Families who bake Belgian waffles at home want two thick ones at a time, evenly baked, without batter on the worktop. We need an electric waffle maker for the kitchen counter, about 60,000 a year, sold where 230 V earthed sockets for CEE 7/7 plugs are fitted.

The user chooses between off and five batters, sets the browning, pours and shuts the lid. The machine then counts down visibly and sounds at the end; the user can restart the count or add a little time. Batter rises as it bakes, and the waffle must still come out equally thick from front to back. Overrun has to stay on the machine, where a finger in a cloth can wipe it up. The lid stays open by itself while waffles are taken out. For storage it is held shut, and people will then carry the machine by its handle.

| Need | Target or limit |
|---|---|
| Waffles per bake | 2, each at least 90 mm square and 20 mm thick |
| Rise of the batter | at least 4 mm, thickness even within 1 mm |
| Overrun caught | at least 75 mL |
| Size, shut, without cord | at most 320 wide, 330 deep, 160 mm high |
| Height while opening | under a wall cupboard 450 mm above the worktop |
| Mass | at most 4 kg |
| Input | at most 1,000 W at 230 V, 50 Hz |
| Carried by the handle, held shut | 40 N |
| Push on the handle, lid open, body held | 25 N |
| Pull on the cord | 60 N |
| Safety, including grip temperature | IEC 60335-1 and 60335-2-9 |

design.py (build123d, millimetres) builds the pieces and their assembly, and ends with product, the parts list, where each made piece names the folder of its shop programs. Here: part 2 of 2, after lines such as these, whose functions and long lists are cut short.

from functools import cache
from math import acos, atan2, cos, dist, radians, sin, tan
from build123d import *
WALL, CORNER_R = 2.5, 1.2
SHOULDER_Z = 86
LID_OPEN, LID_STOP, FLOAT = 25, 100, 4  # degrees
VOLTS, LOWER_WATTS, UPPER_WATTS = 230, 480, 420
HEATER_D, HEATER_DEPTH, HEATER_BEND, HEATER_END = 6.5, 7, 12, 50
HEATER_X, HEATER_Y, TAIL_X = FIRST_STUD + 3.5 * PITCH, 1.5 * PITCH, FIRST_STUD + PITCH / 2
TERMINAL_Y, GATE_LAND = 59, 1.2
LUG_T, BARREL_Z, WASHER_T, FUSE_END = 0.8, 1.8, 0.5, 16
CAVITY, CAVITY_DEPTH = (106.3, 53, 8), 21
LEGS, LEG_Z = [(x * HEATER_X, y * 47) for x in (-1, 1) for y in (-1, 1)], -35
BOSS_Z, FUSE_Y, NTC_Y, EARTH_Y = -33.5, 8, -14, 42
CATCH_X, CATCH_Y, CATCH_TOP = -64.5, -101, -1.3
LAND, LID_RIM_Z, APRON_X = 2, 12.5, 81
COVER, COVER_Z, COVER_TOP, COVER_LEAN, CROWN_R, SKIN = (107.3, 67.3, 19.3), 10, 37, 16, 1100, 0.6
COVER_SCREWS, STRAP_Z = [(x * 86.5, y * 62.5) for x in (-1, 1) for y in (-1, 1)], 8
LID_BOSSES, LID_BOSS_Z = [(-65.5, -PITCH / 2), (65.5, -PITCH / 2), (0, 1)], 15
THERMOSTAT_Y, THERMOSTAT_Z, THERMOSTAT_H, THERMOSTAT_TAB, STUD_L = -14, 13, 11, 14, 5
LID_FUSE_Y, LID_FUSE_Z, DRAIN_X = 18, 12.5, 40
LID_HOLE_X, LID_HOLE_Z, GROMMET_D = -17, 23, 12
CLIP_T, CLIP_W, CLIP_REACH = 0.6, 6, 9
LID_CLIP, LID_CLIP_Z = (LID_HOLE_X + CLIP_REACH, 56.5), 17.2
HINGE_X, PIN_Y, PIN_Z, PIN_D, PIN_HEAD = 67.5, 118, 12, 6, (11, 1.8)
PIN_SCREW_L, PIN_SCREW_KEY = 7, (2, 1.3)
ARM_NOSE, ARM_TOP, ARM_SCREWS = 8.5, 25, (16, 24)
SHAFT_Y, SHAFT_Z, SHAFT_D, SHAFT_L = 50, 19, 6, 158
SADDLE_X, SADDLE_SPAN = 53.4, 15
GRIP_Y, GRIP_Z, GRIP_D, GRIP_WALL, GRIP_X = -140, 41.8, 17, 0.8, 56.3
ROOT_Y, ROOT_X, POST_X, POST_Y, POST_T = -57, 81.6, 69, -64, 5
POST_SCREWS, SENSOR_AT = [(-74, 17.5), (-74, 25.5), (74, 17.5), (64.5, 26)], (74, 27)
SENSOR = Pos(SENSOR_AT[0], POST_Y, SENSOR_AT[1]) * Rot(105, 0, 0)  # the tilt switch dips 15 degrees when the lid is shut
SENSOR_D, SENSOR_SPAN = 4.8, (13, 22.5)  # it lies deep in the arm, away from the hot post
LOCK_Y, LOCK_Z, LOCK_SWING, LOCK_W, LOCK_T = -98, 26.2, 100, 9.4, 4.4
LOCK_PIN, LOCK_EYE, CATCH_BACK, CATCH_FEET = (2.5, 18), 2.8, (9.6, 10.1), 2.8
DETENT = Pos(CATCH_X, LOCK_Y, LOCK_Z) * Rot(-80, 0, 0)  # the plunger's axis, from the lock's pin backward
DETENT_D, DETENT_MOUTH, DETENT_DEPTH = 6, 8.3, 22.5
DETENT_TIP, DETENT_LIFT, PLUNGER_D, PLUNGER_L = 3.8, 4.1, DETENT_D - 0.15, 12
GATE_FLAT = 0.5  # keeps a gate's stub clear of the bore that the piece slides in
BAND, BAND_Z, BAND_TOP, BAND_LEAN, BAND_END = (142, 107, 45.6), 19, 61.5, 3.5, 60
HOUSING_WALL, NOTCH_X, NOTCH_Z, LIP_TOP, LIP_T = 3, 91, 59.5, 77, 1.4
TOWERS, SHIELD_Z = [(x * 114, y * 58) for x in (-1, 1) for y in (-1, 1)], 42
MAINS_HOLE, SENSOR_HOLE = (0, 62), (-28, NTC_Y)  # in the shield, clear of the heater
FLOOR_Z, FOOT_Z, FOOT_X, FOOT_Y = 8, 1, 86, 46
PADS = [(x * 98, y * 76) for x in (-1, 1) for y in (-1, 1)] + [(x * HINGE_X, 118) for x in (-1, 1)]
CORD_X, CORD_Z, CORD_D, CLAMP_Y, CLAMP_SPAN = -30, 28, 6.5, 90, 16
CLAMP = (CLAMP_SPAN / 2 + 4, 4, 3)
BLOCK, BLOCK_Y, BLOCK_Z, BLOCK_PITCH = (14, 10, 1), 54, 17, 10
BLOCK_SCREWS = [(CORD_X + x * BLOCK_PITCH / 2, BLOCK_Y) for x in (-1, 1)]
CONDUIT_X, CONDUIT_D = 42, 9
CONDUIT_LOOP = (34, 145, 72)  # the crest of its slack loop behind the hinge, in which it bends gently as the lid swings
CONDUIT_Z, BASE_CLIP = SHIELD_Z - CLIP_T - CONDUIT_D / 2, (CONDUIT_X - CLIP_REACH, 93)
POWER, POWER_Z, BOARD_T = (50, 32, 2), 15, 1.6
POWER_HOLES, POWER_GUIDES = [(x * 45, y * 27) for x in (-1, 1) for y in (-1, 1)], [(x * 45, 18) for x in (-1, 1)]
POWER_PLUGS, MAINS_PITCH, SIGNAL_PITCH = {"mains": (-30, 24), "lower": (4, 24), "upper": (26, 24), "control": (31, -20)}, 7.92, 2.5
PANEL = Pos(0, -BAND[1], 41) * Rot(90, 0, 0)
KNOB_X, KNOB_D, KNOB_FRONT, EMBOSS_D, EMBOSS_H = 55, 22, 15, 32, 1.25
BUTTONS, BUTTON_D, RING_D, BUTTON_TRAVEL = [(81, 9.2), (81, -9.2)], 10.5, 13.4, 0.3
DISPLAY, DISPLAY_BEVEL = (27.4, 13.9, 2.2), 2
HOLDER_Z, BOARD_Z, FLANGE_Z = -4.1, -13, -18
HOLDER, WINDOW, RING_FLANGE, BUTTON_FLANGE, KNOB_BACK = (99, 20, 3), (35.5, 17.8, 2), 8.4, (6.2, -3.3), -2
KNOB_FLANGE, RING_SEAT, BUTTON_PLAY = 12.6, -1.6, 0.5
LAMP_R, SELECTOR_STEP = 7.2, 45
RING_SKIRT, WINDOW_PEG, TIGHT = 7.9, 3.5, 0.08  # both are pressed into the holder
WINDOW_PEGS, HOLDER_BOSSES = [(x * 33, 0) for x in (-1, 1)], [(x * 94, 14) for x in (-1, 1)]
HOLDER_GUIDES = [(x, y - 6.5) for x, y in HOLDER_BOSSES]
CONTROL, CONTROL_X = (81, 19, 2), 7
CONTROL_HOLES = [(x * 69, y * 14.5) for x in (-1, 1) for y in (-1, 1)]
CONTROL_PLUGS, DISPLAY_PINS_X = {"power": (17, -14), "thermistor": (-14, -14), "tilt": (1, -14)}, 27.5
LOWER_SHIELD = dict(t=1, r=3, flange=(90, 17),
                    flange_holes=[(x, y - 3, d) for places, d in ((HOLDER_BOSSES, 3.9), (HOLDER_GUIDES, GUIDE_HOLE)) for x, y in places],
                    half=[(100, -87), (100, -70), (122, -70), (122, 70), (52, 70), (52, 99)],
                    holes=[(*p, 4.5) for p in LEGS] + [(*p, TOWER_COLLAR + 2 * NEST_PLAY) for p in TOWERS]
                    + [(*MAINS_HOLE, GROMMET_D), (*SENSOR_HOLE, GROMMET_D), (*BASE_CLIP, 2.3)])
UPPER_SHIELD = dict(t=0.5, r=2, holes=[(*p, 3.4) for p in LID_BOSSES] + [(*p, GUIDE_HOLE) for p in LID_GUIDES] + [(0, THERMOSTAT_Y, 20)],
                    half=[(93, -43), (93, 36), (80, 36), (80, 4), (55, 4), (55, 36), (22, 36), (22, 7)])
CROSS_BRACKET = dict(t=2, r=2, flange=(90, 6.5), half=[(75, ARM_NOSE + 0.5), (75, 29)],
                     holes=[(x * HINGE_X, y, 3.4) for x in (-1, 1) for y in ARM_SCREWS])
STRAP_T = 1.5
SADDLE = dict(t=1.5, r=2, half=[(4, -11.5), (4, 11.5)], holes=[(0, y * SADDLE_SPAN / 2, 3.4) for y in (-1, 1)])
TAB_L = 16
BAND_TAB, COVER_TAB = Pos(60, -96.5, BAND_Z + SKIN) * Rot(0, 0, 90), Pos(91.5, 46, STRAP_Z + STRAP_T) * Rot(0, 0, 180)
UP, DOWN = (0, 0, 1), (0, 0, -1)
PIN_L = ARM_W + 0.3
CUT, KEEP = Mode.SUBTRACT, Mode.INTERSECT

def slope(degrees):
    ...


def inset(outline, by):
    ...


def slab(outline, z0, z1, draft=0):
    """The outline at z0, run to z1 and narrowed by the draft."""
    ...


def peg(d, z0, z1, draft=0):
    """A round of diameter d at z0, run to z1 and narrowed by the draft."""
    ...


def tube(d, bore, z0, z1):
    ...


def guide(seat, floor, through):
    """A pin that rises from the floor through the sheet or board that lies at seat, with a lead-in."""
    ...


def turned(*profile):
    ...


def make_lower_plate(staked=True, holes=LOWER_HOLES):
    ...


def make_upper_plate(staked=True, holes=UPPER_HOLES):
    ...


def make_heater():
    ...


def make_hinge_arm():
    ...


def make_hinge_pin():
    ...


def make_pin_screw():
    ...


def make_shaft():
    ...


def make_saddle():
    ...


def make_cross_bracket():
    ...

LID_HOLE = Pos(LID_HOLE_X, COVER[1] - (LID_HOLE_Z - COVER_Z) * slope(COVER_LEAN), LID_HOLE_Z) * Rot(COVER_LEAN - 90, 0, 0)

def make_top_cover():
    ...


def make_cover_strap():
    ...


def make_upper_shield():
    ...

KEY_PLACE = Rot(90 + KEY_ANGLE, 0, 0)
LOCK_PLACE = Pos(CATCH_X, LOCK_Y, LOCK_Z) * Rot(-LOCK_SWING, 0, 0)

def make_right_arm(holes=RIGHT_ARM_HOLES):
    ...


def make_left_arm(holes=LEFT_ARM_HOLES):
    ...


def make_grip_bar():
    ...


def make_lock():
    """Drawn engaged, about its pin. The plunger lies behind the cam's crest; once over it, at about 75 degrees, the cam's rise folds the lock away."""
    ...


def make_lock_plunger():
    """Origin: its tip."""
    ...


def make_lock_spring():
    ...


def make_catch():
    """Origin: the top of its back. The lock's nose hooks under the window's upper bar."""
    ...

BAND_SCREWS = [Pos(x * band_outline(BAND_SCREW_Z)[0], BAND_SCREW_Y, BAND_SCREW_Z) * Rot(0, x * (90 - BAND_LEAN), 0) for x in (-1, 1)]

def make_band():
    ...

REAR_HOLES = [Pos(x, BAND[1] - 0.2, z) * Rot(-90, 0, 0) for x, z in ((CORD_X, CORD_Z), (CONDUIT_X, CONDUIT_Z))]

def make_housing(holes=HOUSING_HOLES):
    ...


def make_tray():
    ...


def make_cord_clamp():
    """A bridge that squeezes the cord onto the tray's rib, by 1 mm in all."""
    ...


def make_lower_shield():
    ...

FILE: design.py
# ---------------------------------------------------------------- controls

def make_holder():
    """Carries the control board, the window and the rings."""
    back = HOLDER_Z - 2
    with BuildPart() as holder:
        add(slab(HOLDER, HOLDER_Z, HOLDER_Z - 6, 1))
        add(slab(inset(HOLDER, 1.8), back, HOLDER_Z - 6, -1), mode=CUT)
        with Locations(*CONTROL_HOLES):
            add(peg(6, BOARD_Z, back, -1))
            add(peg(2.4, BOARD_Z, HOLDER_Z, 0.6), mode=CUT)
        with Locations(*HOLDER_BOSSES):
            add(peg(7, FLANGE_Z, back, -1))
            add(peg(2.95, FLANGE_Z, HOLDER_Z, 0.6), mode=CUT)
        with Locations(*HOLDER_GUIDES):
            add(guide(FLANGE_Z, back, LOWER_SHIELD["t"]))
        add(slab((29.3, 15.8, 0.5), HOLDER_Z, back), mode=CUT)
        with Locations(*BUTTONS):
            add(peg(2 * RING_SKIRT - TIGHT, HOLDER_Z, back), mode=CUT)
        with Locations(*WINDOW_PEGS):
            add(peg(WINDOW_PEG - TIGHT, HOLDER_Z, back), mode=CUT)
        with GridLocations(2 * KNOB_X, 0, 2, 1):
            add(peg(18, HOLDER_Z, back), mode=CUT)
    return holder.part


def make_window():
    with BuildPart() as window:
        add(slab(WINDOW, HOLDER_Z, -EMBOSS_H - SKIN, 2))
        add(slab(inset(DISPLAY, 0.1), -EMBOSS_H - SKIN, -1, 25))  # leads into the band's opening
        with Locations(*WINDOW_PEGS):
            add([peg(WINDOW_PEG, HOLDER_Z, HOLDER_Z - 2), peg(WINDOW_PEG, HOLDER_Z - 2, HOLDER_Z - 3, 20)])
    return window.part


def make_light_ring():
    """Its skirt passes through the holder and takes the light from three lamps on the board."""
    inner, outer, foot = BUTTON_D / 2 + 0.2, RING_D / 2, BOARD_Z + 1.5
    return turned((inner, 0.4), (outer - 0.25, 0.4), (outer, -SKIN), (RING_FLANGE - 0.1, -SKIN), (RING_FLANGE, HOLDER_Z), (RING_SKIRT, HOLDER_Z),
                  (RING_SKIRT, HOLDER_Z - 2), (RING_SKIRT - 0.1, foot), (6.65, foot), (6.5, RING_SEAT), (inner, RING_SEAT))


PLUNGER_TOP = BOARD_Z + 7


def make_button():
    """It slides in its ring, and its stem lies against the switch's plunger."""
    r, (rim, back) = BUTTON_D / 2, BUTTON_FLANGE
    with BuildPart() as button:
        add(turned((0, 1.4), (r - 0.5, 1.2), (r - 0.05, 0.7), (r, RING_SEAT - BUTTON_PLAY), (rim, RING_SEAT - BUTTON_PLAY), (rim, back),
                   (3.95, back), (3.9, -0.3), (1.5, -0.3), (1.4, PLUNGER_TOP), (0, PLUNGER_TOP)))
        split(bisect_by=Plane.YZ.offset(rim - GATE_FLAT), keep=Keep.BOTTOM)
    return button.part


DIAL_TIP = KNOB_FRONT - 2


def d_shaft(d, z0, z1, draft=0):
    """A 6 mm D shaft, 4.5 over the flat."""
    with BuildPart() as shaft:
        with BuildSketch(Plane.XY.offset(z0)):
            Circle(d / 2)
            split(bisect_by=Plane.YZ.offset(d / 2 - 1.5), keep=Keep.BOTTOM)
        extrude(amount=z1 - z0, taper=draft)
    return shaft.part


def make_browning_knob():
    """The flat of the shaft turns it; its flange lies behind the band."""
    r = KNOB_D / 2
    with BuildPart() as knob:
        add(turned((0, KNOB_FRONT), (8.7, KNOB_FRONT), (r - 0.3, KNOB_FRONT - 2.5), (r, -0.4), (KNOB_FLANGE - 0.03, -0.4), (KNOB_FLANGE, KNOB_BACK),
                   (r - 1.8, KNOB_BACK), (r - 2.1, KNOB_FRONT - 3.3), (7.7, DIAL_TIP), (4.7, DIAL_TIP), (4.5, 3), (0, 3)))
        add([d_shaft(5.93, DIAL_TIP - 5, DIAL_TIP), d_shaft(6.08, 3, DIAL_TIP - 5, 0.6)], mode=CUT)  # seat, and a close guide behind it
    return knob.part


def make_selector_knob():
    with BuildPart() as knob:
        add(Pos(8.2, 0) * slab((2.8, 1.2, 0.4), KNOB_FRONT - 3, KNOB_FRONT + 1, 3))  # pointer
        add(turned((5, 14), (5, KNOB_FRONT + 0.7), (9.2, KNOB_FRONT + 0.7), (10.6, KNOB_FRONT - 1), (10.68, KNOB_FRONT - 2.8), (9.5, KNOB_FRONT - 2.8)), mode=KEEP)
        add(make_browning_knob())
    return knob.part


def board(outline, holes, x=0):
    with BuildPart() as piece:
        with Locations((x, 0)):
            add(slab(outline, 0, BOARD_T))
        with Locations(*holes):
            Cylinder(1.6, 10, mode=CUT)
    return piece.part


def make_control_board():
    with BuildPart() as piece:
        add(board(CONTROL, CONTROL_HOLES, CONTROL_X))
        with Locations((KNOB_X, -5.6), (KNOB_X, 5.6)):  # for the lugs of the EC11 encoder
            Cylinder(1.3, 10, mode=CUT)
    return piece.part


def make_power_board():
    return board(POWER, POWER_HOLES + POWER_GUIDES)


# ---------------------------------------------------------------- bought parts

def dial_body(case):
    with BuildPart() as body:
        add(case)
        add(peg(7, BOARD_Z, BOARD_Z + 12))
        add(peg(6.06, BOARD_Z + 2, BOARD_Z + 12), mode=CUT)
    return body.part


def make_dial_shaft():
    with BuildPart() as shaft:
        add(peg(6, BOARD_Z + 2, 2))
        add(d_shaft(6, 2, DIAL_TIP))
    return shaft.part


def make_switch_body():
    with BuildPart() as body:
        add(slab((3, 3, 0.3), BOARD_Z, BOARD_Z + 3.5))
        add(peg(3.6, BOARD_Z + 1, BOARD_Z + 3.5), mode=CUT)
    return body.part


def make_display():
    with BuildPart() as lcd:
        add(slab((29, 15.5, 0.5), HOLDER_Z - 0.2, HOLDER_Z - 5.5))
        with GridLocations(2 * DISPLAY_PINS_X, 0, 2, 1):
            add(slab((1.25, 8, 0.2), HOLDER_Z - 5.5, BOARD_Z))
    return lcd.part

def ring_lug(hole, barrel):
    """A ring under a screw, with a barrel toward +x."""
    with BuildPart() as lug:
        with BuildSketch():
            Circle(hole / 2 + 1.8)
            Rectangle(9, 3, align=(Align.MIN, Align.CENTER))
            Circle(hole / 2, mode=CUT)
        extrude(amount=LUG_T)
        with Locations(Pos(0, 0, BARREL_Z) * Rot(0, 90, 0)):
            add(peg(3.5, 6, 6 + barrel))
    return lug.part


def grommet(bore, wall):
    r = GROMMET_D / 2
    return turned((bore / 2, 2), (r + 0.5, 2), (r + 1.2, 0), (r, 0), (r, -wall), (r + 1.2, -wall), (r + 0.5, -wall - 1.5), (bore / 2, -wall - 1.5))


def make_conduit_clip():
    """A P-clip, about its screw."""
    r = CONDUIT_D / 2
    with BuildPart() as clip:
        with BuildSketch(Plane.XZ):
            Polygon((-CLIP_REACH, 0), (4, 0), (4, 2 * CLIP_T), (-CLIP_REACH, 2 * CLIP_T), align=None)
            with Locations((-CLIP_REACH, r + CLIP_T)):
                Circle(r + CLIP_T)
                Circle(r, mode=CUT)
        extrude(amount=CLIP_W / 2, both=True)
        Cylinder(1.6, 4, mode=CUT)
    return clip.part


def make_thermostat():
    with BuildPart() as thermostat:
        add([peg(4, 0, -STUD_L), peg(16, 0, THERMOSTAT_H)])
        with GridLocations(THERMOSTAT_TAB + 4, 0, 2, 1):
            add(slab((THERMOSTAT_TAB / 2 - 2, 2.4, 0.5), THERMOSTAT_H, THERMOSTAT_H + LUG_T))
    return thermostat.part


def make_thermal_fuse():
    with BuildPart() as fuse:
        Cylinder(SHAFT_D / 2, 20)
        Cylinder(0.5, 2 * FUSE_END)
    return fuse.part


def make_terminal_block():
    with BuildPart() as block:
        add(slab(BLOCK, 0, 16))
        with GridLocations(BLOCK_PITCH, 0, 2, 1):
            add(peg(3.2, 0, 3), mode=CUT)
            add(peg(6, 3, 16), mode=CUT)
    return block.part


def make_plug():
    """CEE 7/7: pins of 4.8, 19 apart; its earth clips are left off."""
    with BuildPart() as plug:
        add(turned((0, 0), (18.5, 0), (18.5, 20), (11, 36), (6, 42), (5, 60), (0, 60)))
        with GridLocations(0, 19, 1, 2):
            add(peg(4.8, 0, -19))
    return plug.part


def screw(d, length, head, height, pointed=False):
    tip = [(0.1 * d, -length), (d / 2, 0.8 * d - length)] if pointed else [(d / 2, -length)]
    with BuildPart() as piece:
        add(turned((0, -length), *tip, (d / 2, 0), (head / 2, 0), (head / 2, height), (0, height)))
        fillet(piece.edges().group_by(Axis.Z)[-1], 0.8 * height)
    return piece.part


if __name__ == "__main__":
    PLATE = Pos(0, 0, SHOULDER_Z)
    LID = PLATE * Pos(0, PIN_Y, PIN_Z) * Rot(-LID_OPEN, 0, 0) * Pos(0, -PIN_Y, -PIN_Z)
    FLIP, SIDES = Rot(0, 180, 0), (-1, 1)
    m3, m4 = screw(3, 6, 5.6, 2.4), screw(4, 8, 8, 3.1)
    board_screw, short_screw, case_screw = screw(2.9, 9.5, 5.5, 2.4, True), screw(2.9, 6.5, 5.5, 2.4, True), screw(3.5, 16, 6.6, 2.9, True)
    fuse, clip, shield_top = make_thermal_fuse(), make_conduit_clip(), SHIELD_Z + LOWER_SHIELD["t"]
    spacer = tube(8, 4.3, shield_top, SHOULDER_Z + LEG_Z)
    base_clip, lid_clip = Pos(*BASE_CLIP, SHIELD_Z) * FLIP, LID * Pos(*LID_CLIP, LID_CLIP_Z)
    heater, saddle, earth_lug, arm, strap = make_heater(), make_saddle(), ring_lug(4.3, 6), make_hinge_arm(), make_cover_strap()
    saddle_top, saddle_ends = SHAFT_Z + SHAFT_D / 2, [y for _, y, _ in SADDLE["holes"]]
    earth_bosses = PLATE * Pos(0, EARTH_Y, BOSS_Z) * FLIP * Rot(0, 0, 90), LID * Pos(0, EARTH_Y, LID_BOSS_Z)
    toothed_washer = tube(8, 4.3, 0, WASHER_T)
    post_back = lambda x, z: LID * Pos(x, POST_Y + POST_T + (20 - z) * slope(1), z) * Rot(-90, 0, 0)
    assembly = Compound(children=[
        PLATE * make_lower_plate(),  # Lower plate-1
        PLATE * Pos(0, 0, -CAVITY_DEPTH) * heater,  # Lower heater-1
        PLATE * Pos(0, FUSE_Y, BOSS_Z + SHAFT_D / 2) * Rot(0, 90, 0) * fuse,  # Thermal fuse-1
        PLATE * Pos(0, FUSE_Y, BOSS_Z) * FLIP * saddle,  # Saddle-1
        PLATE * Pos(0, NTC_Y, BOSS_Z) * FLIP * ring_lug(3.2, 9),  # Thermistor-1
        *[place * earth_lug for place in earth_bosses],  # Earth lug
        PLATE * Pos(CATCH_X, CATCH_Y + 6.8, CATCH_TOP - 0.05) * Rot(90, 0, 0) * make_catch(),  # Catch-1
        Pos() * make_housing(),  # Housing-1
        Pos() * make_band(),  # Band-1
        Pos() * make_tray(),  # Tray-1
        Pos(0, 0, SHIELD_Z) * make_lower_shield(),  # Lower shield-1
        *[Pos(*p) * spacer for p in LEGS],  # Spacer
        *[Pos(*p, shield_top) * grommet(CONDUIT_D, LOWER_SHIELD["t"]) for p in (MAINS_HOLE, SENSOR_HOLE)],  # Shield grommet
        *[place * clip for place in (base_clip, lid_clip)],  # Conduit clip
        Pos(0, 0, POWER_Z) * make_power_board(),  # Power board-1
        Pos(CORD_X, CLAMP_Y, CORD_Z - 1) * make_cord_clamp(),  # Cord clamp-1
        Pos(CORD_X, BLOCK_Y, BLOCK_Z) * make_terminal_block(),  # Terminal block-1
        REAR_HOLES[0] * grommet(CORD_D, HOUSING_WALL),  # Cord grommet-1
        REAR_HOLES[1] * grommet(CONDUIT_D, HOUSING_WALL),  # Base grommet-1
        Pos(40, 190, 18.5) * Rot(0, -90, 0) * make_plug(),  # Plug-1
        *[Pos(*p, FOOT_Z) * peg(12, 0, -FOOT_Z, 25) for p in PADS],  # Foot pad
        PANEL * make_holder(),  # Holder-1
        PANEL * Pos(0, 0, BOARD_Z - BOARD_T) * make_control_board(),  # Control board-1
        PANEL * make_display(),  # Display-1
        PANEL * make_window(),  # Window-1
        PANEL * Pos(-KNOB_X, 0) * dial_body(peg(16, BOARD_Z, BOARD_Z + 7)),  # Selector-1
        PANEL * Pos(-KNOB_X, 0) * make_dial_shaft(),  # Selector shaft-1
        PANEL * Pos(-KNOB_X, 0) * make_selector_knob(),  # Selector knob-1
        PANEL * Pos(KNOB_X, 0) * dial_body(slab((6, 6, 1), BOARD_Z, BOARD_Z + 6.5)),  # Encoder-1
        PANEL * Pos(KNOB_X, 0) * make_dial_shaft(),  # Encoder shaft-1
        PANEL * Pos(KNOB_X, 0) * make_browning_knob(),  # Browning knob-1
        *[PANEL * Pos(*p) * make_switch_body() for p in BUTTONS],  # Switch
        *[PANEL * Pos(*p) * peg(3.5, BOARD_Z + 1 + BUTTON_TRAVEL, PLUNGER_TOP) for p in BUTTONS],  # Switch plunger
        *[PANEL * Pos(*p) * make_button() for p in BUTTONS],  # Button
        *[PANEL * Pos(*p) * make_light_ring() for p in BUTTONS],  # Light ring
        *[LID * Pos(x * HINGE_X, 0) * arm for x in SIDES],  # Hinge arm
        LID * Pos(0, 0, ARM_TOP + CROSS_BRACKET["t"]) * FLIP * make_cross_bracket(),  # Cross bracket-1
        *[PLATE * Pos(x * (HINGE_X + PIN_L / 2), PIN_Y, PIN_Z) * Rot(0, x * 90, 0) * make_hinge_pin() for x in SIDES],  # Hinge pin
        *[PLATE * Pos(x * (HINGE_X - PIN_L / 2), PIN_Y, PIN_Z) * Rot(0, -x * 90, 0) * make_pin_screw() for x in SIDES],  # Pin screw
        LID * make_upper_plate(),  # Upper plate-1
        LID * Pos(0, 0, LAND) * FLIP * heater,  # Upper heater-1
        LID * Pos(0, SHAFT_Y, SHAFT_Z) * make_shaft(),  # Shaft-1
        *[LID * Pos(x * SADDLE_X, SHAFT_Y, saddle_top) * saddle for x in SIDES],  # Saddle
        LID * Pos(0, LID_FUSE_Y, LID_FUSE_Z - SHAFT_D / 2) * Rot(0, 90, 0) * fuse,  # Thermal fuse-2
        LID * Pos(0, LID_FUSE_Y, LID_FUSE_Z) * saddle,  # Saddle-4
        LID * Pos(0, THERMOSTAT_Y, THERMOSTAT_Z) * make_thermostat(),  # Thermostat-1
        LID * Pos(0, 0, LID_BOSS_Z) * make_upper_shield(),  # Upper shield-1
        LID * make_top_cover(),  # Top cover-1
        *[LID * Pos(0, 0, STRAP_Z) * Rot(0, 0, x * 90) * strap for x in SIDES],  # Cover strap
        LID * LID_HOLE * grommet(CONDUIT_D, SKIN),  # Lid grommet-1
        LID * make_left_arm(),  # Left handle arm-1
        LID * make_right_arm(),  # Right handle arm-1
        LID * Pos(0, GRIP_Y, GRIP_Z) * KEY_PLACE * make_grip_bar(),  # Grip bar-1
        LID * SENSOR * peg(SENSOR_D, *SENSOR_SPAN),  # Tilt switch-1
        LID * SENSOR * tube(SENSOR_D, 2.4, 0.8, SENSOR_SPAN[0]),  # Lead sleeve-1
        post_back(*SENSOR_AT) * turned((1.2, 1), (2.5, 1), (2.5, 0), (1.85, 0), (1.85, -4.7), (1.2, -4.7)),  # Lead bush-1
        LID * LOCK_PLACE * make_lock(),  # Lock-1
        LID * Pos(-GRIP_X - 0.1, LOCK_Y, LOCK_Z) * Rot(0, -90, 0) * tube(LOCK_PIN[0] + 0.02, LOCK_PIN[0] - 0.6, 0, LOCK_PIN[1]),  # Lock pin-1
        LID * DETENT * Pos(0, 0, DETENT_TIP) * make_lock_plunger(),  # Lock plunger-1
        LID * DETENT * Pos(0, 0, DETENT_TIP + PLUNGER_L) * make_lock_spring(),  # Lock spring-1
        *[LID * Pos(*p, LAND) * FLIP * screw(3, 12, 5.7, 1.65) for p in COVER_SCREWS],  # Cover screw
        *[LID * Pos(*p, STRAP_Z + STRAP_T) * tube(6, 3, 0, 3) for p in COVER_SCREWS],  # Weld nut
        *[place * slab((TAB_L / 2, 3.15, 0.5), 0, LUG_T) for place in (BAND_TAB, LID * COVER_TAB)],  # Earth tab
        *[post_back(*p) * case_screw for p in POST_SCREWS],  # Handle screw
        *[LID * Pos(x * SADDLE_X, SHAFT_Y + y, saddle_top + SADDLE["t"]) * m3 for x in SIDES for y in saddle_ends],  # Saddle screw
        *[PLATE * Pos(0, FUSE_Y + y, BOSS_Z - SADDLE["t"]) * FLIP * m3 for y in saddle_ends],  # Saddle screw
        *[LID * Pos(0, LID_FUSE_Y + y, LID_FUSE_Z + SADDLE["t"]) * m3 for y in saddle_ends],  # Saddle screw
        *[LID * Pos(x * HINGE_X, y, ARM_TOP + CROSS_BRACKET["t"]) * screw(3, 8, 5.6, 2.4) for x in SIDES for y in ARM_SCREWS],  # Bracket screw
        *[LID * Pos(*p, LID_BOSS_Z + UPPER_SHIELD["t"]) * m3 for p in LID_BOSSES],  # Shield screw
        PLATE * Pos(0, NTC_Y, BOSS_Z - LUG_T) * FLIP * m3,  # Thermistor screw-1
        *[place * Pos(0, 0, LUG_T) * toothed_washer for place in earth_bosses],  # Toothed washer
        *[place * Pos(0, 0, LUG_T + WASHER_T) * m4 for place in earth_bosses],  # Earth screw
        *[Pos(*p, SHIELD_Z) * FLIP * screw(4, 16, 8, 3.1) for p in LEGS],  # Plate screw
        base_clip * Pos(0, 0, 2 * CLIP_T) * short_screw,  # Base clip screw-1
        lid_clip * Pos(0, 0, 2 * CLIP_T) * m3,  # Lid clip screw-1
        *[place * short_screw for place in BAND_SCREWS],  # Band screw
        *[Pos(*p, SHIELD_Z - WALL) * FLIP * case_screw for p in TOWERS],  # Tray screw
        *[PANEL * Pos(*p, FLANGE_Z - LOWER_SHIELD["t"]) * FLIP * screw(3.5, 13, 6.6, 2.9, True) for p in HOLDER_BOSSES],  # Holder screw
        *[PANEL * Pos(*p, BOARD_Z - BOARD_T) * FLIP * board_screw for p in CONTROL_HOLES],  # Board screw
        *[Pos(*p, POWER_Z + BOARD_T) * short_screw for p in POWER_HOLES],  # Power board screw
        *[Pos(CORD_X + x * CLAMP_SPAN / 2, CLAMP_Y, CORD_Z + 1.5) * board_screw for x in SIDES],  # Clamp screw
        *[Pos(*p, BLOCK_Z + 3) * board_screw for p in BLOCK_SCREWS],  # Block screw
    ])

    def copies(name, first, last):
        return [f"{name}-{n}" for n in range(first, last + 1)]

    def on_lid(*point):
        return list((LID * Pos(*point)).position)

    def lid_way(*way):
        return list((Rot(-LID_OPEN, 0, 0) * Pos(*way)).position)

    def on_detent(along):
        return list((LID * DETENT * Pos(0, 0, along)).position)

    def on_panel(*point):
        return list((PANEL * Pos(*point)).position)

    def made(folder, material, finish, **words):
        return {"folder": folder, "material": material, "finish": finish, **words}

    def bought(name, material, finish, grams, **words):
        return {"bought": name, "material": material, "finish": finish, "grams": grams, **words}

    def put(names, way=None, travel=60, **words):
        return {"put": [names] if isinstance(names, str) else names, **({"from": way, "travel": travel} if way else {}), **words}

    NONSTICK, DARK, SILVER, BRUSHED = "#45484b paint", "#3a3d40 plastic", "#c6c8ca paint", "stainless steel"
    FRONT, BACK, LEFT, RIGHT = (0, -1, 0), (0, 1, 0), (-1, 0, 0), (1, 0, 0)
    LID_UP, LID_DOWN, LID_FRONT, LID_BACK = (lid_way(*way) for way in (UP, DOWN, FRONT, BACK))
    DETENT_IN, DETENT_OUT = (lid_way(*DETENT.z_axis.direction * way) for way in (1, -1))
    SENSOR_OUT = lid_way(*-SENSOR.z_axis.direction)
    SELECTOR = "rotary switch 16 mm, 1 pole, 45 deg detents, stopped at 6 of 8 positions, board pins, 6 mm D shaft"
    ENCODER = "rotary encoder EC11, 12 detents, 6 mm D shaft"
    SWITCH = "tactile switch 6 x 6 x 7, 3.5 N"

    # Wiring: (body, point, direction of run). Its plugs, its crimps and the glass braid on the wires are left off
    def base(point, way):
        return ["base", list(point), list(way)]

    def lid(point, way):
        return ["lid", on_lid(*point), lid_way(*way)]

    def cable(d, finish, *through):
        return {"d": d, "finish": finish, "through": through}

    def power_plug(name, pole, way):
        x, y = POWER_PLUGS[name]
        x, y = (x, y - pole * SIGNAL_PITCH) if name == "control" else (x + pole * MAINS_PITCH / 2, y)
        return base((x, y, POWER_Z + BOARD_T), way)

    def control_plug(name, pole):
        x, y = CONTROL_PLUGS[name]
        return base(on_panel(x + pole * SIGNAL_PITCH, y, BOARD_Z - BOARD_T), BACK)

    def terminal(pole, way=FRONT):
        return base((CORD_X + pole * BLOCK_PITCH, BLOCK_Y - BLOCK[1], BLOCK_Z + 8), way)

    def through_shield(hole, dx, dy, way):
        return base((hole[0] + dx, hole[1] + dy, shield_top), way)

    def conduit(dx=0, dz=0):
        """From the clip in the base, round the slack loop, to the clip in the lid."""
        return [*[base((CONDUIT_X + dx, y, CONDUIT_Z + dz), BACK) for y in (BASE_CLIP[1] - CLIP_W / 2, BAND[1] + 3)],
                base(Vector(CONDUIT_LOOP) + (dx, -dz, 0), (-0.5, 0, 1)), lid((LID_HOLE * Pos(dx, dz, 3)).position, (0, -1, -slope(COVER_LEAN))),
                lid((LID_HOLE_X + dx, LID_CLIP[1] - CLIP_W / 2, LID_CLIP_Z + CLIP_T + CONDUIT_D / 2 - dz), FRONT)]

    def into_lid(dx, dz):
        """Through the conduit and over the shaft."""
        return [*conduit(dx, dz), lid((LID_HOLE_X + dx, SHAFT_Y, SHAFT_Z + 4.5 - dz), FRONT)]

    def lid_fuse(side):
        return lid((side * FUSE_END, LID_FUSE_Y, LID_FUSE_Z - SHAFT_D / 2), RIGHT)

    def lid_heater(side, way):
        return lid((side * TAIL_X, TERMINAL_Y - 0.5, LAND + HEATER_DEPTH + 1), way)

    def thermostat(side):
        return lid((side * THERMOSTAT_TAB, THERMOSTAT_Y, THERMOSTAT_Z + THERMOSTAT_H + LUG_T / 2), (-side, 0, 0))

    HEATER_Z = SHOULDER_Z - CAVITY_DEPTH - HEATER_DEPTH
    FUSE_Z, LUG_Z, LUG_END = SHOULDER_Z + BOSS_Z + SHAFT_D / 2, SHOULDER_Z + BOSS_Z - BARREL_Z, 12
    LIVE, NEUTRAL, LINK, EARTH, SIGNAL = (f"{colour} silicone" for colour in ("brown", "blue", "black", "green", "white"))
    CABLES = [
        cable(CORD_D, "black rubber", base((-20, 190, 18.5), LEFT), base((-55, 160, 8), FRONT),  # three-core cord, 1 m long
              *[base((CORD_X, y, CORD_Z), FRONT) for y in (BAND[1] + 8, CLAMP_Y - CLAMP[1])], base((CORD_X, BLOCK_Y + BLOCK[1], BLOCK_Z + 8), FRONT)),
        cable(CONDUIT_D, "stainless steel", *conduit()),  # close-wound spring, held and earthed by its two clips
        cable(2.6, SIGNAL, base((58, 50, 32), BACK), *into_lid(0, -2.4), lid((-17, 42, 29), FRONT)),  # a sleeve parts the tilt switch's leads from the mains wires

        # Base: live, fuse, relay; the fuse's leads run between the heater's tails and never under it
        cable(2, LIVE, terminal(-1), base((-36, 40, 35), (1, 0.3, 0.4)), base((-10, 56, 36), (1, 0.8, 0)), through_shield(MAINS_HOLE, -2.4, -1, UP),
              base((-9, 50, 47.5), FRONT), base((-17, 18, 49), (-0.3, -1, 0.2)), base((-FUSE_END, FUSE_Y, FUSE_Z), RIGHT)),
        cable(2, LIVE, base((FUSE_END, FUSE_Y, FUSE_Z), RIGHT), base((17, 18, 49), (-0.3, 1, -0.2)), base((9, 50, 47.5), BACK),
              through_shield(MAINS_HOLE, 2.4, -1, DOWN), base((-8, 44, 37), (-1, -0.8, 0)), base((-28, 28, 37), (-1, -0.6, 0)), power_plug("mains", -1, DOWN)),
        cable(2, NEUTRAL, terminal(0), base((-28, 33, 32), FRONT), power_plug("mains", 1, DOWN)),
        *[cable(2, colour, power_plug("lower", pole, UP), base((4 + 4 * pole, 36, 34), BACK), base((2 * pole, 58, 33), BACK),
                through_shield(MAINS_HOLE, 1.5 * pole, 2.2, UP), base((pole * 14, 69, 52), (pole, 0.2, 0.6)), base((pole * TAIL_X, TERMINAL_Y, HEATER_Z), FRONT))
          for pole, colour in ((-1, LIVE), (1, NEUTRAL))],
        # Lid: its fuse on one side of the heater, its thermostat on the other
        cable(2, LIVE, power_plug("upper", -1, UP), base((26, 44, 35), BACK), *into_lid(-2.3, -0.4), lid((-18, 41, 20), (0.2, -1, -0.6)),
              lid((-16, 27, 13), (-0.3, -1, -0.4)), lid_fuse(-1)),
        cable(2, LINK, lid_fuse(1), lid((16, 27, 10), (-0.4, 1, 0)), lid((13, 50, 10), BACK), lid((20, 57, 14), RIGHT), lid_heater(1, DOWN)),
        cable(2, LINK, lid_heater(-1, UP), lid((-27, 55, 23), (0, -0.7, 1)), lid((-27, 28, 32), FRONT), lid((-26, 2, 32), FRONT), thermostat(-1)),
        cable(2, NEUTRAL, power_plug("upper", 1, UP), base((34, 44, 35), BACK), *into_lid(2.3, -0.4), lid((-8, 40, 28), (0.6, -1, 0.4)),
              lid((4, 27, 32), (1, -1, 0)), lid((22, 2, 32), FRONT), thermostat(1)),
        # Earth: lower plate, upper plate, band, cover
        cable(2, EARTH, terminal(1), base((-12, 42, 27), (1, 0.5, 0)), base((-3, 55, 30), (0.3, 1, 0.5)), through_shield(MAINS_HOLE, 0, -2.6, UP),
              base((0, EARTH_Y + LUG_END, LUG_Z), FRONT)),
        cable(2, EARTH, terminal(1), base((-8, 40, 24), RIGHT), base((30, 62, 27), (0.6, 1, 0.3)), *into_lid(0, 0.2),
              lid((-10, 42, 22.5), RIGHT), lid((16, 46, 23), (1, -0.3, -0.4)), lid((LUG_END, EARTH_Y, LID_BOSS_Z + BARREL_Z), LEFT)),
        cable(2, EARTH, base((BAND_TAB * Pos(TAB_L / 2, 0, LUG_T / 2)).position, BACK), base((60, 0, 20), BACK), base((48, 40, 20), LEFT),
              base((-8, 38, 20), LEFT), terminal(1, BACK)),
        cable(2, EARTH, lid((COVER_TAB * Pos(TAB_L / 2, 0, LUG_T / 2)).position, LEFT), lid((81, 41, 21), UP), lid((66, 36, 29.5), LEFT),
              lid((30, 41, 22), LEFT), lid((LUG_END, EARTH_Y, LID_BOSS_Z + BARREL_Z), LEFT)),
        # 5 V: tilt switch, thermistor, power board
        *[cable(1, SIGNAL, control_plug("tilt", d), base((50 + d, -45, 30), (1, 1, 0)), base((58 + d, 50, 32), BACK), *into_lid(d, -2.4),
                lid((-17 + d, 42, 29), FRONT), lid((-14 + d, 26, 32.5), FRONT), lid((-10 + d, 2, 33), (0.3, -1, 0)), lid((14 + d, -30, 33), (1, -0.6, 0)),
                *[lid((SENSOR_AT[0] + d, y, SENSOR_AT[1]), FRONT) for y in (-48, POST_Y)], lid((SENSOR * Pos(d, 0, SENSOR_SPAN[0])).position, SENSOR.z_axis.direction))
          for d in (-0.5, 0.5)],
        *[cable(1, SIGNAL, control_plug("thermistor", d), base((-26 + d, -34, 36), BACK), through_shield(SENSOR_HOLE, 0, d, UP), base((-15, NTC_Y + d, LUG_Z), RIGHT))
          for d in (-0.5, 0.5)],
        *[cable(1.2, SIGNAL, control_plug("power", pole), base((28 + 1.5 * pole, -42, 31), BACK), power_plug("control", pole, DOWN)) for pole in (-1, 0, 1)],
    ]
    product = {
        "name": "Two-slice Belgian waffle maker",
        "yearly": 60000,
        "pieces": {
            "Lower plate": made("lower_plate", "aluminium A380", NONSTICK, set=True),
            "Upper plate": made("upper_plate", "aluminium A380", NONSTICK, set=True),
            "Hinge arm": made("hinge_arm", "aluminium A380", NONSTICK),
            "Hinge pin": made("hinge_pin", "stainless steel 304", BRUSHED,
                              threads=[{"male": False, "d": 3, "pitch": 0.5, "from": [0, 0, -PIN_L], "to": [0, 0, 9 - PIN_L]}]),
            "Pin screw": made("pin_screw", "stainless steel 304", BRUSHED,
                              threads=[{"male": True, "d": 3, "pitch": 0.5, "from": [0, 0, -0.5], "to": [0, 0, -PIN_SCREW_L]}]),
            "Shaft": made("shaft", "stainless steel 304", BRUSHED),
            "Saddle": made("saddle", "galvanised steel DX51D", "zinc steel"),
            "Cross bracket": made("cross_bracket", "galvanised steel DX51D", "zinc steel"),
            "Upper shield": made("upper_shield", "galvanised steel DX51D", "zinc steel"),
            "Lower shield": made("lower_shield", "galvanised steel DX51D", "zinc steel"),
            "Top cover": made("top_cover", "stainless steel 304", BRUSHED),
            "Cover strap": made("cover_strap", "stainless steel 304", BRUSHED),
            # Both handle arms sit on the hot plate: they are of heat-resistant, mineral-filled phenolic for 200 C, not the wood-filled grade
            "Left handle arm": made("left_arm", "bakelite", SILVER, inside=DARK),
            "Right handle arm": made("right_arm", "bakelite", SILVER, inside=DARK),
            "Grip bar": made("grip_bar", "stainless steel 304", "chrome"),
            "Lock": made("lock", "PPS-GF40", DARK),
            "Lock plunger": made("lock_plunger", "PPS-GF40", DARK),
            "Lock spring": made("lock_spring", "stainless steel 304", BRUSHED),
            "Catch": made("catch", "PPS-GF40", DARK),
            "Housing": made("housing", "bakelite", SILVER),
            "Band": made("band", "stainless steel 304", BRUSHED),
            "Tray": made("tray", "PBT-GF30 V0", "#1c1d1f plastic"),
            "Cord clamp": made("cord_clamp", "PA6 V0", "black plastic"),
            "Holder": made("holder", "PBT-GF30 V0", "black plastic"),
            "Window": made("window", "PC", "clear"),
            "Light ring": made("light_ring", "PC", "#d5ecf5 plastic"),
            "Button": made("button", "ABS", "chrome"),
            "Selector knob": made("selector_knob", "ABS", "chrome"),
            "Browning knob": made("browning_knob", "ABS", "chrome"),
            "Control board": made("control_board", "FR4", "green plastic"),
            "Power board": made("power_board", "FR4", "green plastic"),
            # In parallel behind a two-pole relay. The thermistor holds the lower plate at 190 C, the thermostat the upper; each plate has a fuse
            "Lower heater": bought(f"tubular heater 6.5 mm, {VOLTS} V {LOWER_WATTS} W", "steel", "blackened steel", 70),
            "Upper heater": bought(f"tubular heater 6.5 mm, {VOLTS} V {UPPER_WATTS} W", "steel", "blackened steel", 70),
            "Thermal fuse": bought("thermal fuse 257 C (holds 220 C) 250 V 10 A, silicone-insulated", "silicone", "white plastic", 3),
            "Thermostat": bought("bimetal thermostat KSD301, ceramic, opens at 190 C, 250 V 10 A, M4 stud", "ceramic", "white plastic", 6,
                                 threads=[{"male": True, "d": 4, "pitch": 0.7, "from": [0, 0, 0], "to": [0, 0, -STUD_L]}]),
            "Spacer": bought("steatite spacer 8 x 4.3 x 8", "ceramic", "white plastic", 0.8),  # keeps the plate's heat out of the shield
            "Conduit clip": bought("bare P-clip 9 x 6, for M3", "stainless steel 304", BRUSHED, 1.2),
            "Thermistor": bought("NTC thermistor 100k 300 C with M3 ring lug", "brass", "nickel", 0.8),
            "Tilt switch": bought("glass-sealed ball tilt switch 4.8 x 9.5, 5 V, 200 C", "brass", "brass", 1),
            "Display": bought("segment LCD module with driver and orange LED backlight, 5 V 0.2 W", "glass", "#f59b1c plastic", 14),
            "Selector": bought(SELECTOR, "steel", "zinc steel", 4),  # its end stops are inside it
            "Selector shaft": bought(SELECTOR, "zinc", "zinc steel", 3),
            "Encoder": bought(ENCODER, "steel", "zinc steel", 4),
            "Encoder shaft": bought(ENCODER, "zinc", "zinc steel", 3),
            "Switch": bought(SWITCH, "PA6", "black plastic", 0.2),
            "Switch plunger": bought(SWITCH, "PA6", "black plastic", 0.1),
            "Earth lug": bought("ring terminal M4, 1.5 mm2", "brass", "nickel", 0.7),
            "Earth tab": bought("weld-on earth terminal, blade 6.3 x 0.8", "stainless steel 304", BRUSHED, 0.6),
            "Weld nut": bought("round weld nut M3, 6 x 3", "stainless steel 304", BRUSHED, 0.5,
                               threads=[{"male": False, "d": 3, "pitch": 0.5, "from": [0, 0, 0], "to": [0, 0, 3]}]),
            "Toothed washer": bought("toothed lock washer DIN 6798 A, M4", "spring steel", "zinc steel", 0.1),
            "Lead bush": bought("flanged lead bush 3.7 x 2.4 for a 3.4 mm hole", "silicone", "black rubber", 0.1),
            "Lead sleeve": bought("silicone tubing 4.8 x 2.4, cut to 12", "silicone", "white plastic", 0.2),  # keeps the tilt switch at the end of its bore
            "Terminal block": bought("3-way mains terminal block, 10 mm pitch, 450 V 16 A", "PA6", "white plastic", 12),
            "Plug": bought("earthed mains plug CEE 7/7, 250 V 16 A", "PVC", "black plastic", 45),  # moulded on the cord
            "Cord grommet": bought("grommet 12 x 6.5 for a 3 mm wall", "rubber EPDM", "black rubber", 1),
            "Base grommet": bought("grommet 12 x 9 for a 3 mm wall", "silicone", "black rubber", 1),
            "Lid grommet": bought("grommet 12 x 9 for 0.6 mm sheet", "silicone", "black rubber", 1),
            "Shield grommet": bought("grommet 12 x 9 for 1 mm sheet", "silicone", "black rubber", 1),
            "Foot pad": {"bought": "FOOT 12x1"},
            "Lock pin": bought("coiled spring pin ISO 8751 2.5 x 18", "stainless spring steel 301", BRUSHED, 0.3),
            "Cover screw": {"bought": "ISO7380 M3x12", "finish": NONSTICK, "material": "stainless steel 304"},
            **{f"{name} screw": {"bought": "ISO7045 M3x6"} for name in ("Saddle", "Shield", "Thermistor", "Lid clip")},
            "Bracket screw": {"bought": "ISO7045 M3x8"},
            "Earth screw": {"bought": "ISO7045 M4x8"},
            "Plate screw": {"bought": "ISO7045 M4x16", "material": "stainless steel 304"},
            **{f"{name} screw": {"bought": "TAPPING 3.5x16"} for name in ("Handle", "Tray")},  # thread-cutting points for phenolic
            **{f"{name} screw": {"bought": "TAPPING 2.9x9.5"} for name in ("Board", "Clamp", "Block")},
            "Holder screw": {"bought": "TAPPING 3.5x13"},
            **{f"{name} screw": {"bought": "TAPPING 2.9x6.5"} for name in ("Power board", "Base clip")},
            "Band screw": {"bought": "TAPPING 2.9x6.5", "material": "stainless steel 304"},
        },
        "bodies": {
            "base": ["Tray-1"],
            "arms": ["Hinge arm-1", "Hinge arm-2", "Cross bracket-1", *copies("Bracket screw", 1, 4)],
            "lid": ["Upper plate-1", "Upper heater-1", "Shaft-1", "Saddle-2", "Saddle-3", "Earth lug-2", "Toothed washer-2", "Earth screw-2", "Upper shield-1",
                    "Top cover-1", "Lead bush-1", "Cover strap-1", "Cover strap-2", "Lid grommet-1", "Left handle arm-1", "Right handle arm-1",
                    "Grip bar-1", "Tilt switch-1", "Lead sleeve-1", "Lock spring-1", *copies("Cover screw", 1, 4), *copies("Handle screw", 1, 4),
                    *copies("Saddle screw", 1, 4), *copies("Shield screw", 1, 3), *copies("Weld nut", 1, 4), "Earth tab-2", "Lock pin-1",
                    "Thermostat-1", "Thermal fuse-2", "Saddle-4", *copies("Saddle screw", 7, 8), "Conduit clip-2", "Lid clip screw-1"],
            "lock": ["Lock-1"],
            "plunger": ["Lock plunger-1"],
            "selector": ["Selector shaft-1", "Selector knob-1"],
            "browning": ["Encoder shaft-1", "Browning knob-1"],
            "restart": ["Switch plunger-1", "Button-1"],  # a button only lies against its plunger
            "more": ["Switch plunger-2", "Button-2"],
        },
        "joins": [
            ["Lower plate-1", "Lower heater-1", "stake"], ["Upper plate-1", "Upper heater-1", "stake"],
            ["Cover strap-1", "Top cover-1", "weld"], ["Cover strap-2", "Top cover-1", "weld"],  # spot welds
            *[[f"Weld nut-{n}", f"Cover strap-{(n + 1) // 2}", "weld"] for n in range(1, 5)],
            ["Earth tab-1", "Band-1", "weld"], ["Earth tab-2", "Cover strap-2", "weld"],
            ["Lock pin-1", "Left handle arm-1", "press"], ["Lead bush-1", "Upper plate-1", "press"],
            ["Saddle-1", "Thermal fuse-1", "clamp"], ["Saddle-2", "Shaft-1", "clamp"], ["Saddle-3", "Shaft-1", "clamp"], ["Saddle-4", "Thermal fuse-2", "clamp"],
            *[[part, "Holder-1", "press"] for part in ("Window-1", "Light ring-1", "Light ring-2")],
            ["Selector knob-1", "Selector shaft-1", "press"], ["Browning knob-1", "Encoder shaft-1", "press"],
            *[[f"Pin screw-{n}", f"Hinge pin-{n}", "glue"] for n in (1, 2)],  # thread locker
            *[[part, "Control board-1", "solder"] for part in ("Display-1", "Selector-1", "Encoder-1", "Switch-1", "Switch-2")],
            *[[pad, "Tray-1", "glue"] for pad in copies("Foot pad", 1, len(PADS))],  # self-adhesive
        ],
        "joints": [
            {"name": "lid", "type": "hinge", "on": "base", "moves": "arms", "at": [0, PIN_Y, SHOULDER_Z + PIN_Z], "axis": LEFT,
             "range": [-LID_OPEN, LID_STOP - LID_OPEN], "holds_by": "posed"},
            {"name": "float", "type": "hinge", "on": "arms", "moves": "lid", "at": on_lid(0, SHAFT_Y, SHAFT_Z), "axis": RIGHT,
             "range": [0, FLOAT], "holds_by": "posed"},
            {"name": "lock", "type": "hinge", "on": "lid", "moves": "lock", "at": on_lid(CATCH_X, LOCK_Y, LOCK_Z), "axis": RIGHT,
             "range": [0, LOCK_SWING], "after": {"lid": -LID_OPEN}, "holds_by": ["Lock plunger-1", "Lock-1"]},  # with the lid open the ledge over its cam stops it
            {"name": "plunger", "type": "slide", "on": "lid", "moves": "plunger", "at": on_detent(DETENT_TIP), "axis": DETENT_IN, "range": [0, DETENT_LIFT]},
            {"name": "selector", "type": "hinge", "on": "base", "moves": "selector", "at": on_panel(-KNOB_X, 0, 0), "axis": BACK,
             "range": [-2 * SELECTOR_STEP, 3 * SELECTOR_STEP], "holds_by": ["Selector-1", "Selector shaft-1"]},
            {"name": "browning", "type": "hinge", "on": "base", "moves": "browning", "at": on_panel(KNOB_X, 0, 0), "axis": BACK,
             "holds_by": ["Encoder-1", "Encoder shaft-1"]},
            *[{"name": name, "type": "slide", "on": "base", "moves": name, "at": on_panel(*p, 0), "axis": BACK, "range": [0, BUTTON_TRAVEL]}
              for name, p in zip(("restart", "more"), BUTTONS)],
        ],
        "stops": [
            {"joint": "lid", "at": -LID_OPEN, "between": ["Upper plate-1", "Lower plate-1"]},
            {"joint": "lid", "at": LID_STOP - LID_OPEN, "between": ["Hinge arm-1", "Lower plate-1"]},
            *[{"joint": "float", "at": at, "between": ["Hinge arm-1", "Upper plate-1"]} for at in (0, FLOAT)],
            {"joint": "lock", "at": 0, "between": ["Lock-1", "Left handle arm-1"]},
            *[{"joint": "lock", "at": LOCK_SWING, "between": ["Lock-1", stop]} for stop in ("Catch-1", "Left handle arm-1")],
            *[{"joint": name, "at": BUTTON_TRAVEL, "between": [f"Switch plunger-{n}", f"Switch-{n}"]} for n, name in ((1, "restart"), (2, "more"))],
        ],
        "followers": [{"joint": "plunger", "between": ["Lock plunger-1", "Lock-1"], "toward": -1}],
        "springs": [{"copy": "Lock spring-1", "from": ["plunger", on_detent(DETENT_TIP + PLUNGER_L)], "to": ["lid", on_detent(DETENT_MOUTH + DETENT_DEPTH)]}],
        "cables": CABLES,
        "order": [
            put("Lower plate-1"), put("Lower heater-1", DOWN), put("Thermal fuse-1", DOWN), put("Saddle-1", DOWN), put(copies("Saddle screw", 5, 6), DOWN),
            put(["Thermistor-1", "Earth lug-1"], DOWN), put("Toothed washer-1", DOWN), put(["Thermistor screw-1", "Earth screw-1"], DOWN), put("Catch-1", DOWN),
            {"group": "housing", "steps": [put("Housing-1"), put(["Cord grommet-1", "Base grommet-1"], BACK)]},
            put("@housing", DOWN, 100),
            {"group": "chassis", "steps": [
                put("Control board-1"), put("Display-1", FRONT), put(["Selector-1", "Selector shaft-1"], FRONT), put(["Encoder-1", "Encoder shaft-1"], FRONT),
                put(["Switch-1", "Switch plunger-1"], FRONT), put(["Switch-2", "Switch plunger-2"], FRONT), put("Holder-1", FRONT),
                put(copies("Board screw", 1, 4), BACK), put("Lower shield-1", BACK), put(copies("Holder screw", 1, 2), BACK, 20),
                put(copies("Shield grommet", 1, 2), UP, 10)]},
            put(copies("Spacer", 1, 4), DOWN), put("@chassis", DOWN, 100), put(copies("Plate screw", 1, 4), DOWN),
            {"group": "handle", "steps": [
                put("Left handle arm-1"), put("Lock spring-1", DETENT_OUT), put("Lock plunger-1", DETENT_OUT), put("Lock-1", LID_DOWN),
                put("Lock pin-1", RIGHT), put("Grip bar-1", RIGHT), put("Right handle arm-1", RIGHT), put("Tilt switch-1", SENSOR_OUT), put("Lead sleeve-1", SENSOR_OUT)]},
            {"group": "yoke", "steps": [  # the shaft squares both arms before the bracket is screwed on
                put("Shaft-1"), put("Hinge arm-1", LEFT, 40), put("Hinge arm-2", RIGHT, 40), put("Cross bracket-1", LID_UP), put(copies("Bracket screw", 1, 4), LID_UP)]},
            {"group": "left strap", "steps": [put("Cover strap-1"), put(copies("Weld nut", 1, 2), LID_UP)]},
            {"group": "right strap", "steps": [put("Cover strap-2"), put([*copies("Weld nut", 3, 4), "Earth tab-2"], LID_UP)]},
            {"group": "cover", "steps": [
                put("Top cover-1"), put("@left strap", LID_DOWN), put("@right strap", LID_DOWN), put("Lid grommet-1", lid_way(0, 1, slope(COVER_LEAN)))]},
            {"group": "lid", "steps": [
                put("Upper plate-1"), put("Upper heater-1", LID_UP), put("Lead bush-1", LID_BACK, 20), put("@handle", LID_FRONT),
                put(copies("Handle screw", 1, 4), LID_BACK, 25),
                put("Thermal fuse-2", LID_UP), put("Saddle-4", LID_UP), put(copies("Saddle screw", 7, 8), LID_UP),
                put(["Upper shield-1", "Earth lug-2"], LID_UP), put("Toothed washer-2", LID_UP), put([*copies("Shield screw", 1, 3), "Earth screw-2"], LID_UP),
                put("Thermostat-1", LID_UP), put("@yoke", LID_UP), put([*copies("Saddle", 2, 3), "Conduit clip-2"], LID_UP),
                put([*copies("Saddle screw", 1, 4), "Lid clip screw-1"], LID_UP),
                put("@cover", LID_UP), put(copies("Cover screw", 1, 4), LID_DOWN)]},
            put("@lid", LID_UP, 100), put("Hinge pin-1", LEFT, 30), put("Hinge pin-2", RIGHT, 30), put("Pin screw-1", RIGHT, 20), put("Pin screw-2", LEFT, 20),
            put("Conduit clip-1", DOWN), put("Base clip screw-1", DOWN),
            *[{"group": f"button {n}", "steps": [put(f"Light ring-{n}"), put(f"Button-{n}", BACK, 20)]} for n in (1, 2)],
            put("@button 1", FRONT), put("@button 2", FRONT), put(["Window-1", "Selector knob-1", "Browning knob-1"], FRONT),
            {"group": "band", "steps": [put("Band-1"), put("Earth tab-1", UP, 10)]},
            put("@band", FRONT, 200), *[put(f"Band screw-{n}", list(place.z_axis.direction), 20) for n, place in enumerate(BAND_SCREWS, 1)], put("Plug-1", BACK),
            {"group": "tray", "steps": [  # the cord is threaded through its grommet and laid in before the clamp goes on
                put("Tray-1"), put("Power board-1", UP), put(copies("Power board screw", 1, 4), UP), put("Cord clamp-1", UP), put(copies("Clamp screw", 1, 2), UP),
                put("Terminal block-1", UP), put(copies("Block screw", 1, 2), UP), put(copies("Foot pad", 1, len(PADS)), DOWN)]},
            put("@tray", DOWN), put(copies("Tray screw", 1, 4), DOWN, 80),
        ],
        "show": [
            {"move": {"lid": LID_STOP - LID_OPEN, "selector": -SELECTOR_STEP}, "seconds": 1.3},
            {"light": True, "move": {"selector": 0, "browning": 120}, "seconds": 0.8},
            {"move": {"lid": -LID_OPEN}, "seconds": 1.2},
            {"move": {"restart": BUTTON_TRAVEL}, "seconds": 0.2},
            {"move": {"lid": FLOAT - LID_OPEN, "float": FLOAT, "restart": 0, "more": BUTTON_TRAVEL}, "seconds": 0.6},
            {"move": {"lid": -LID_OPEN, "float": 0, "more": 0}, "seconds": 0.4},
            {"move": {"lock": LOCK_SWING}, "seconds": 0.6},
            {"move": {"lock": 0}, "seconds": 0.5},
            {"move": {"lid": 0}, "seconds": 0.7},
        ],
        "spec": {"size": [284, None, None], "volts": VOLTS, "watts": LOWER_WATTS + UPPER_WATTS, "hot": {"Lower heater-1": 320, "Upper heater-1": 310},
                 "loads": [{"joint": "lid", "newtons": 25}, {"joint": "lock", "newtons": 20}]},
    }
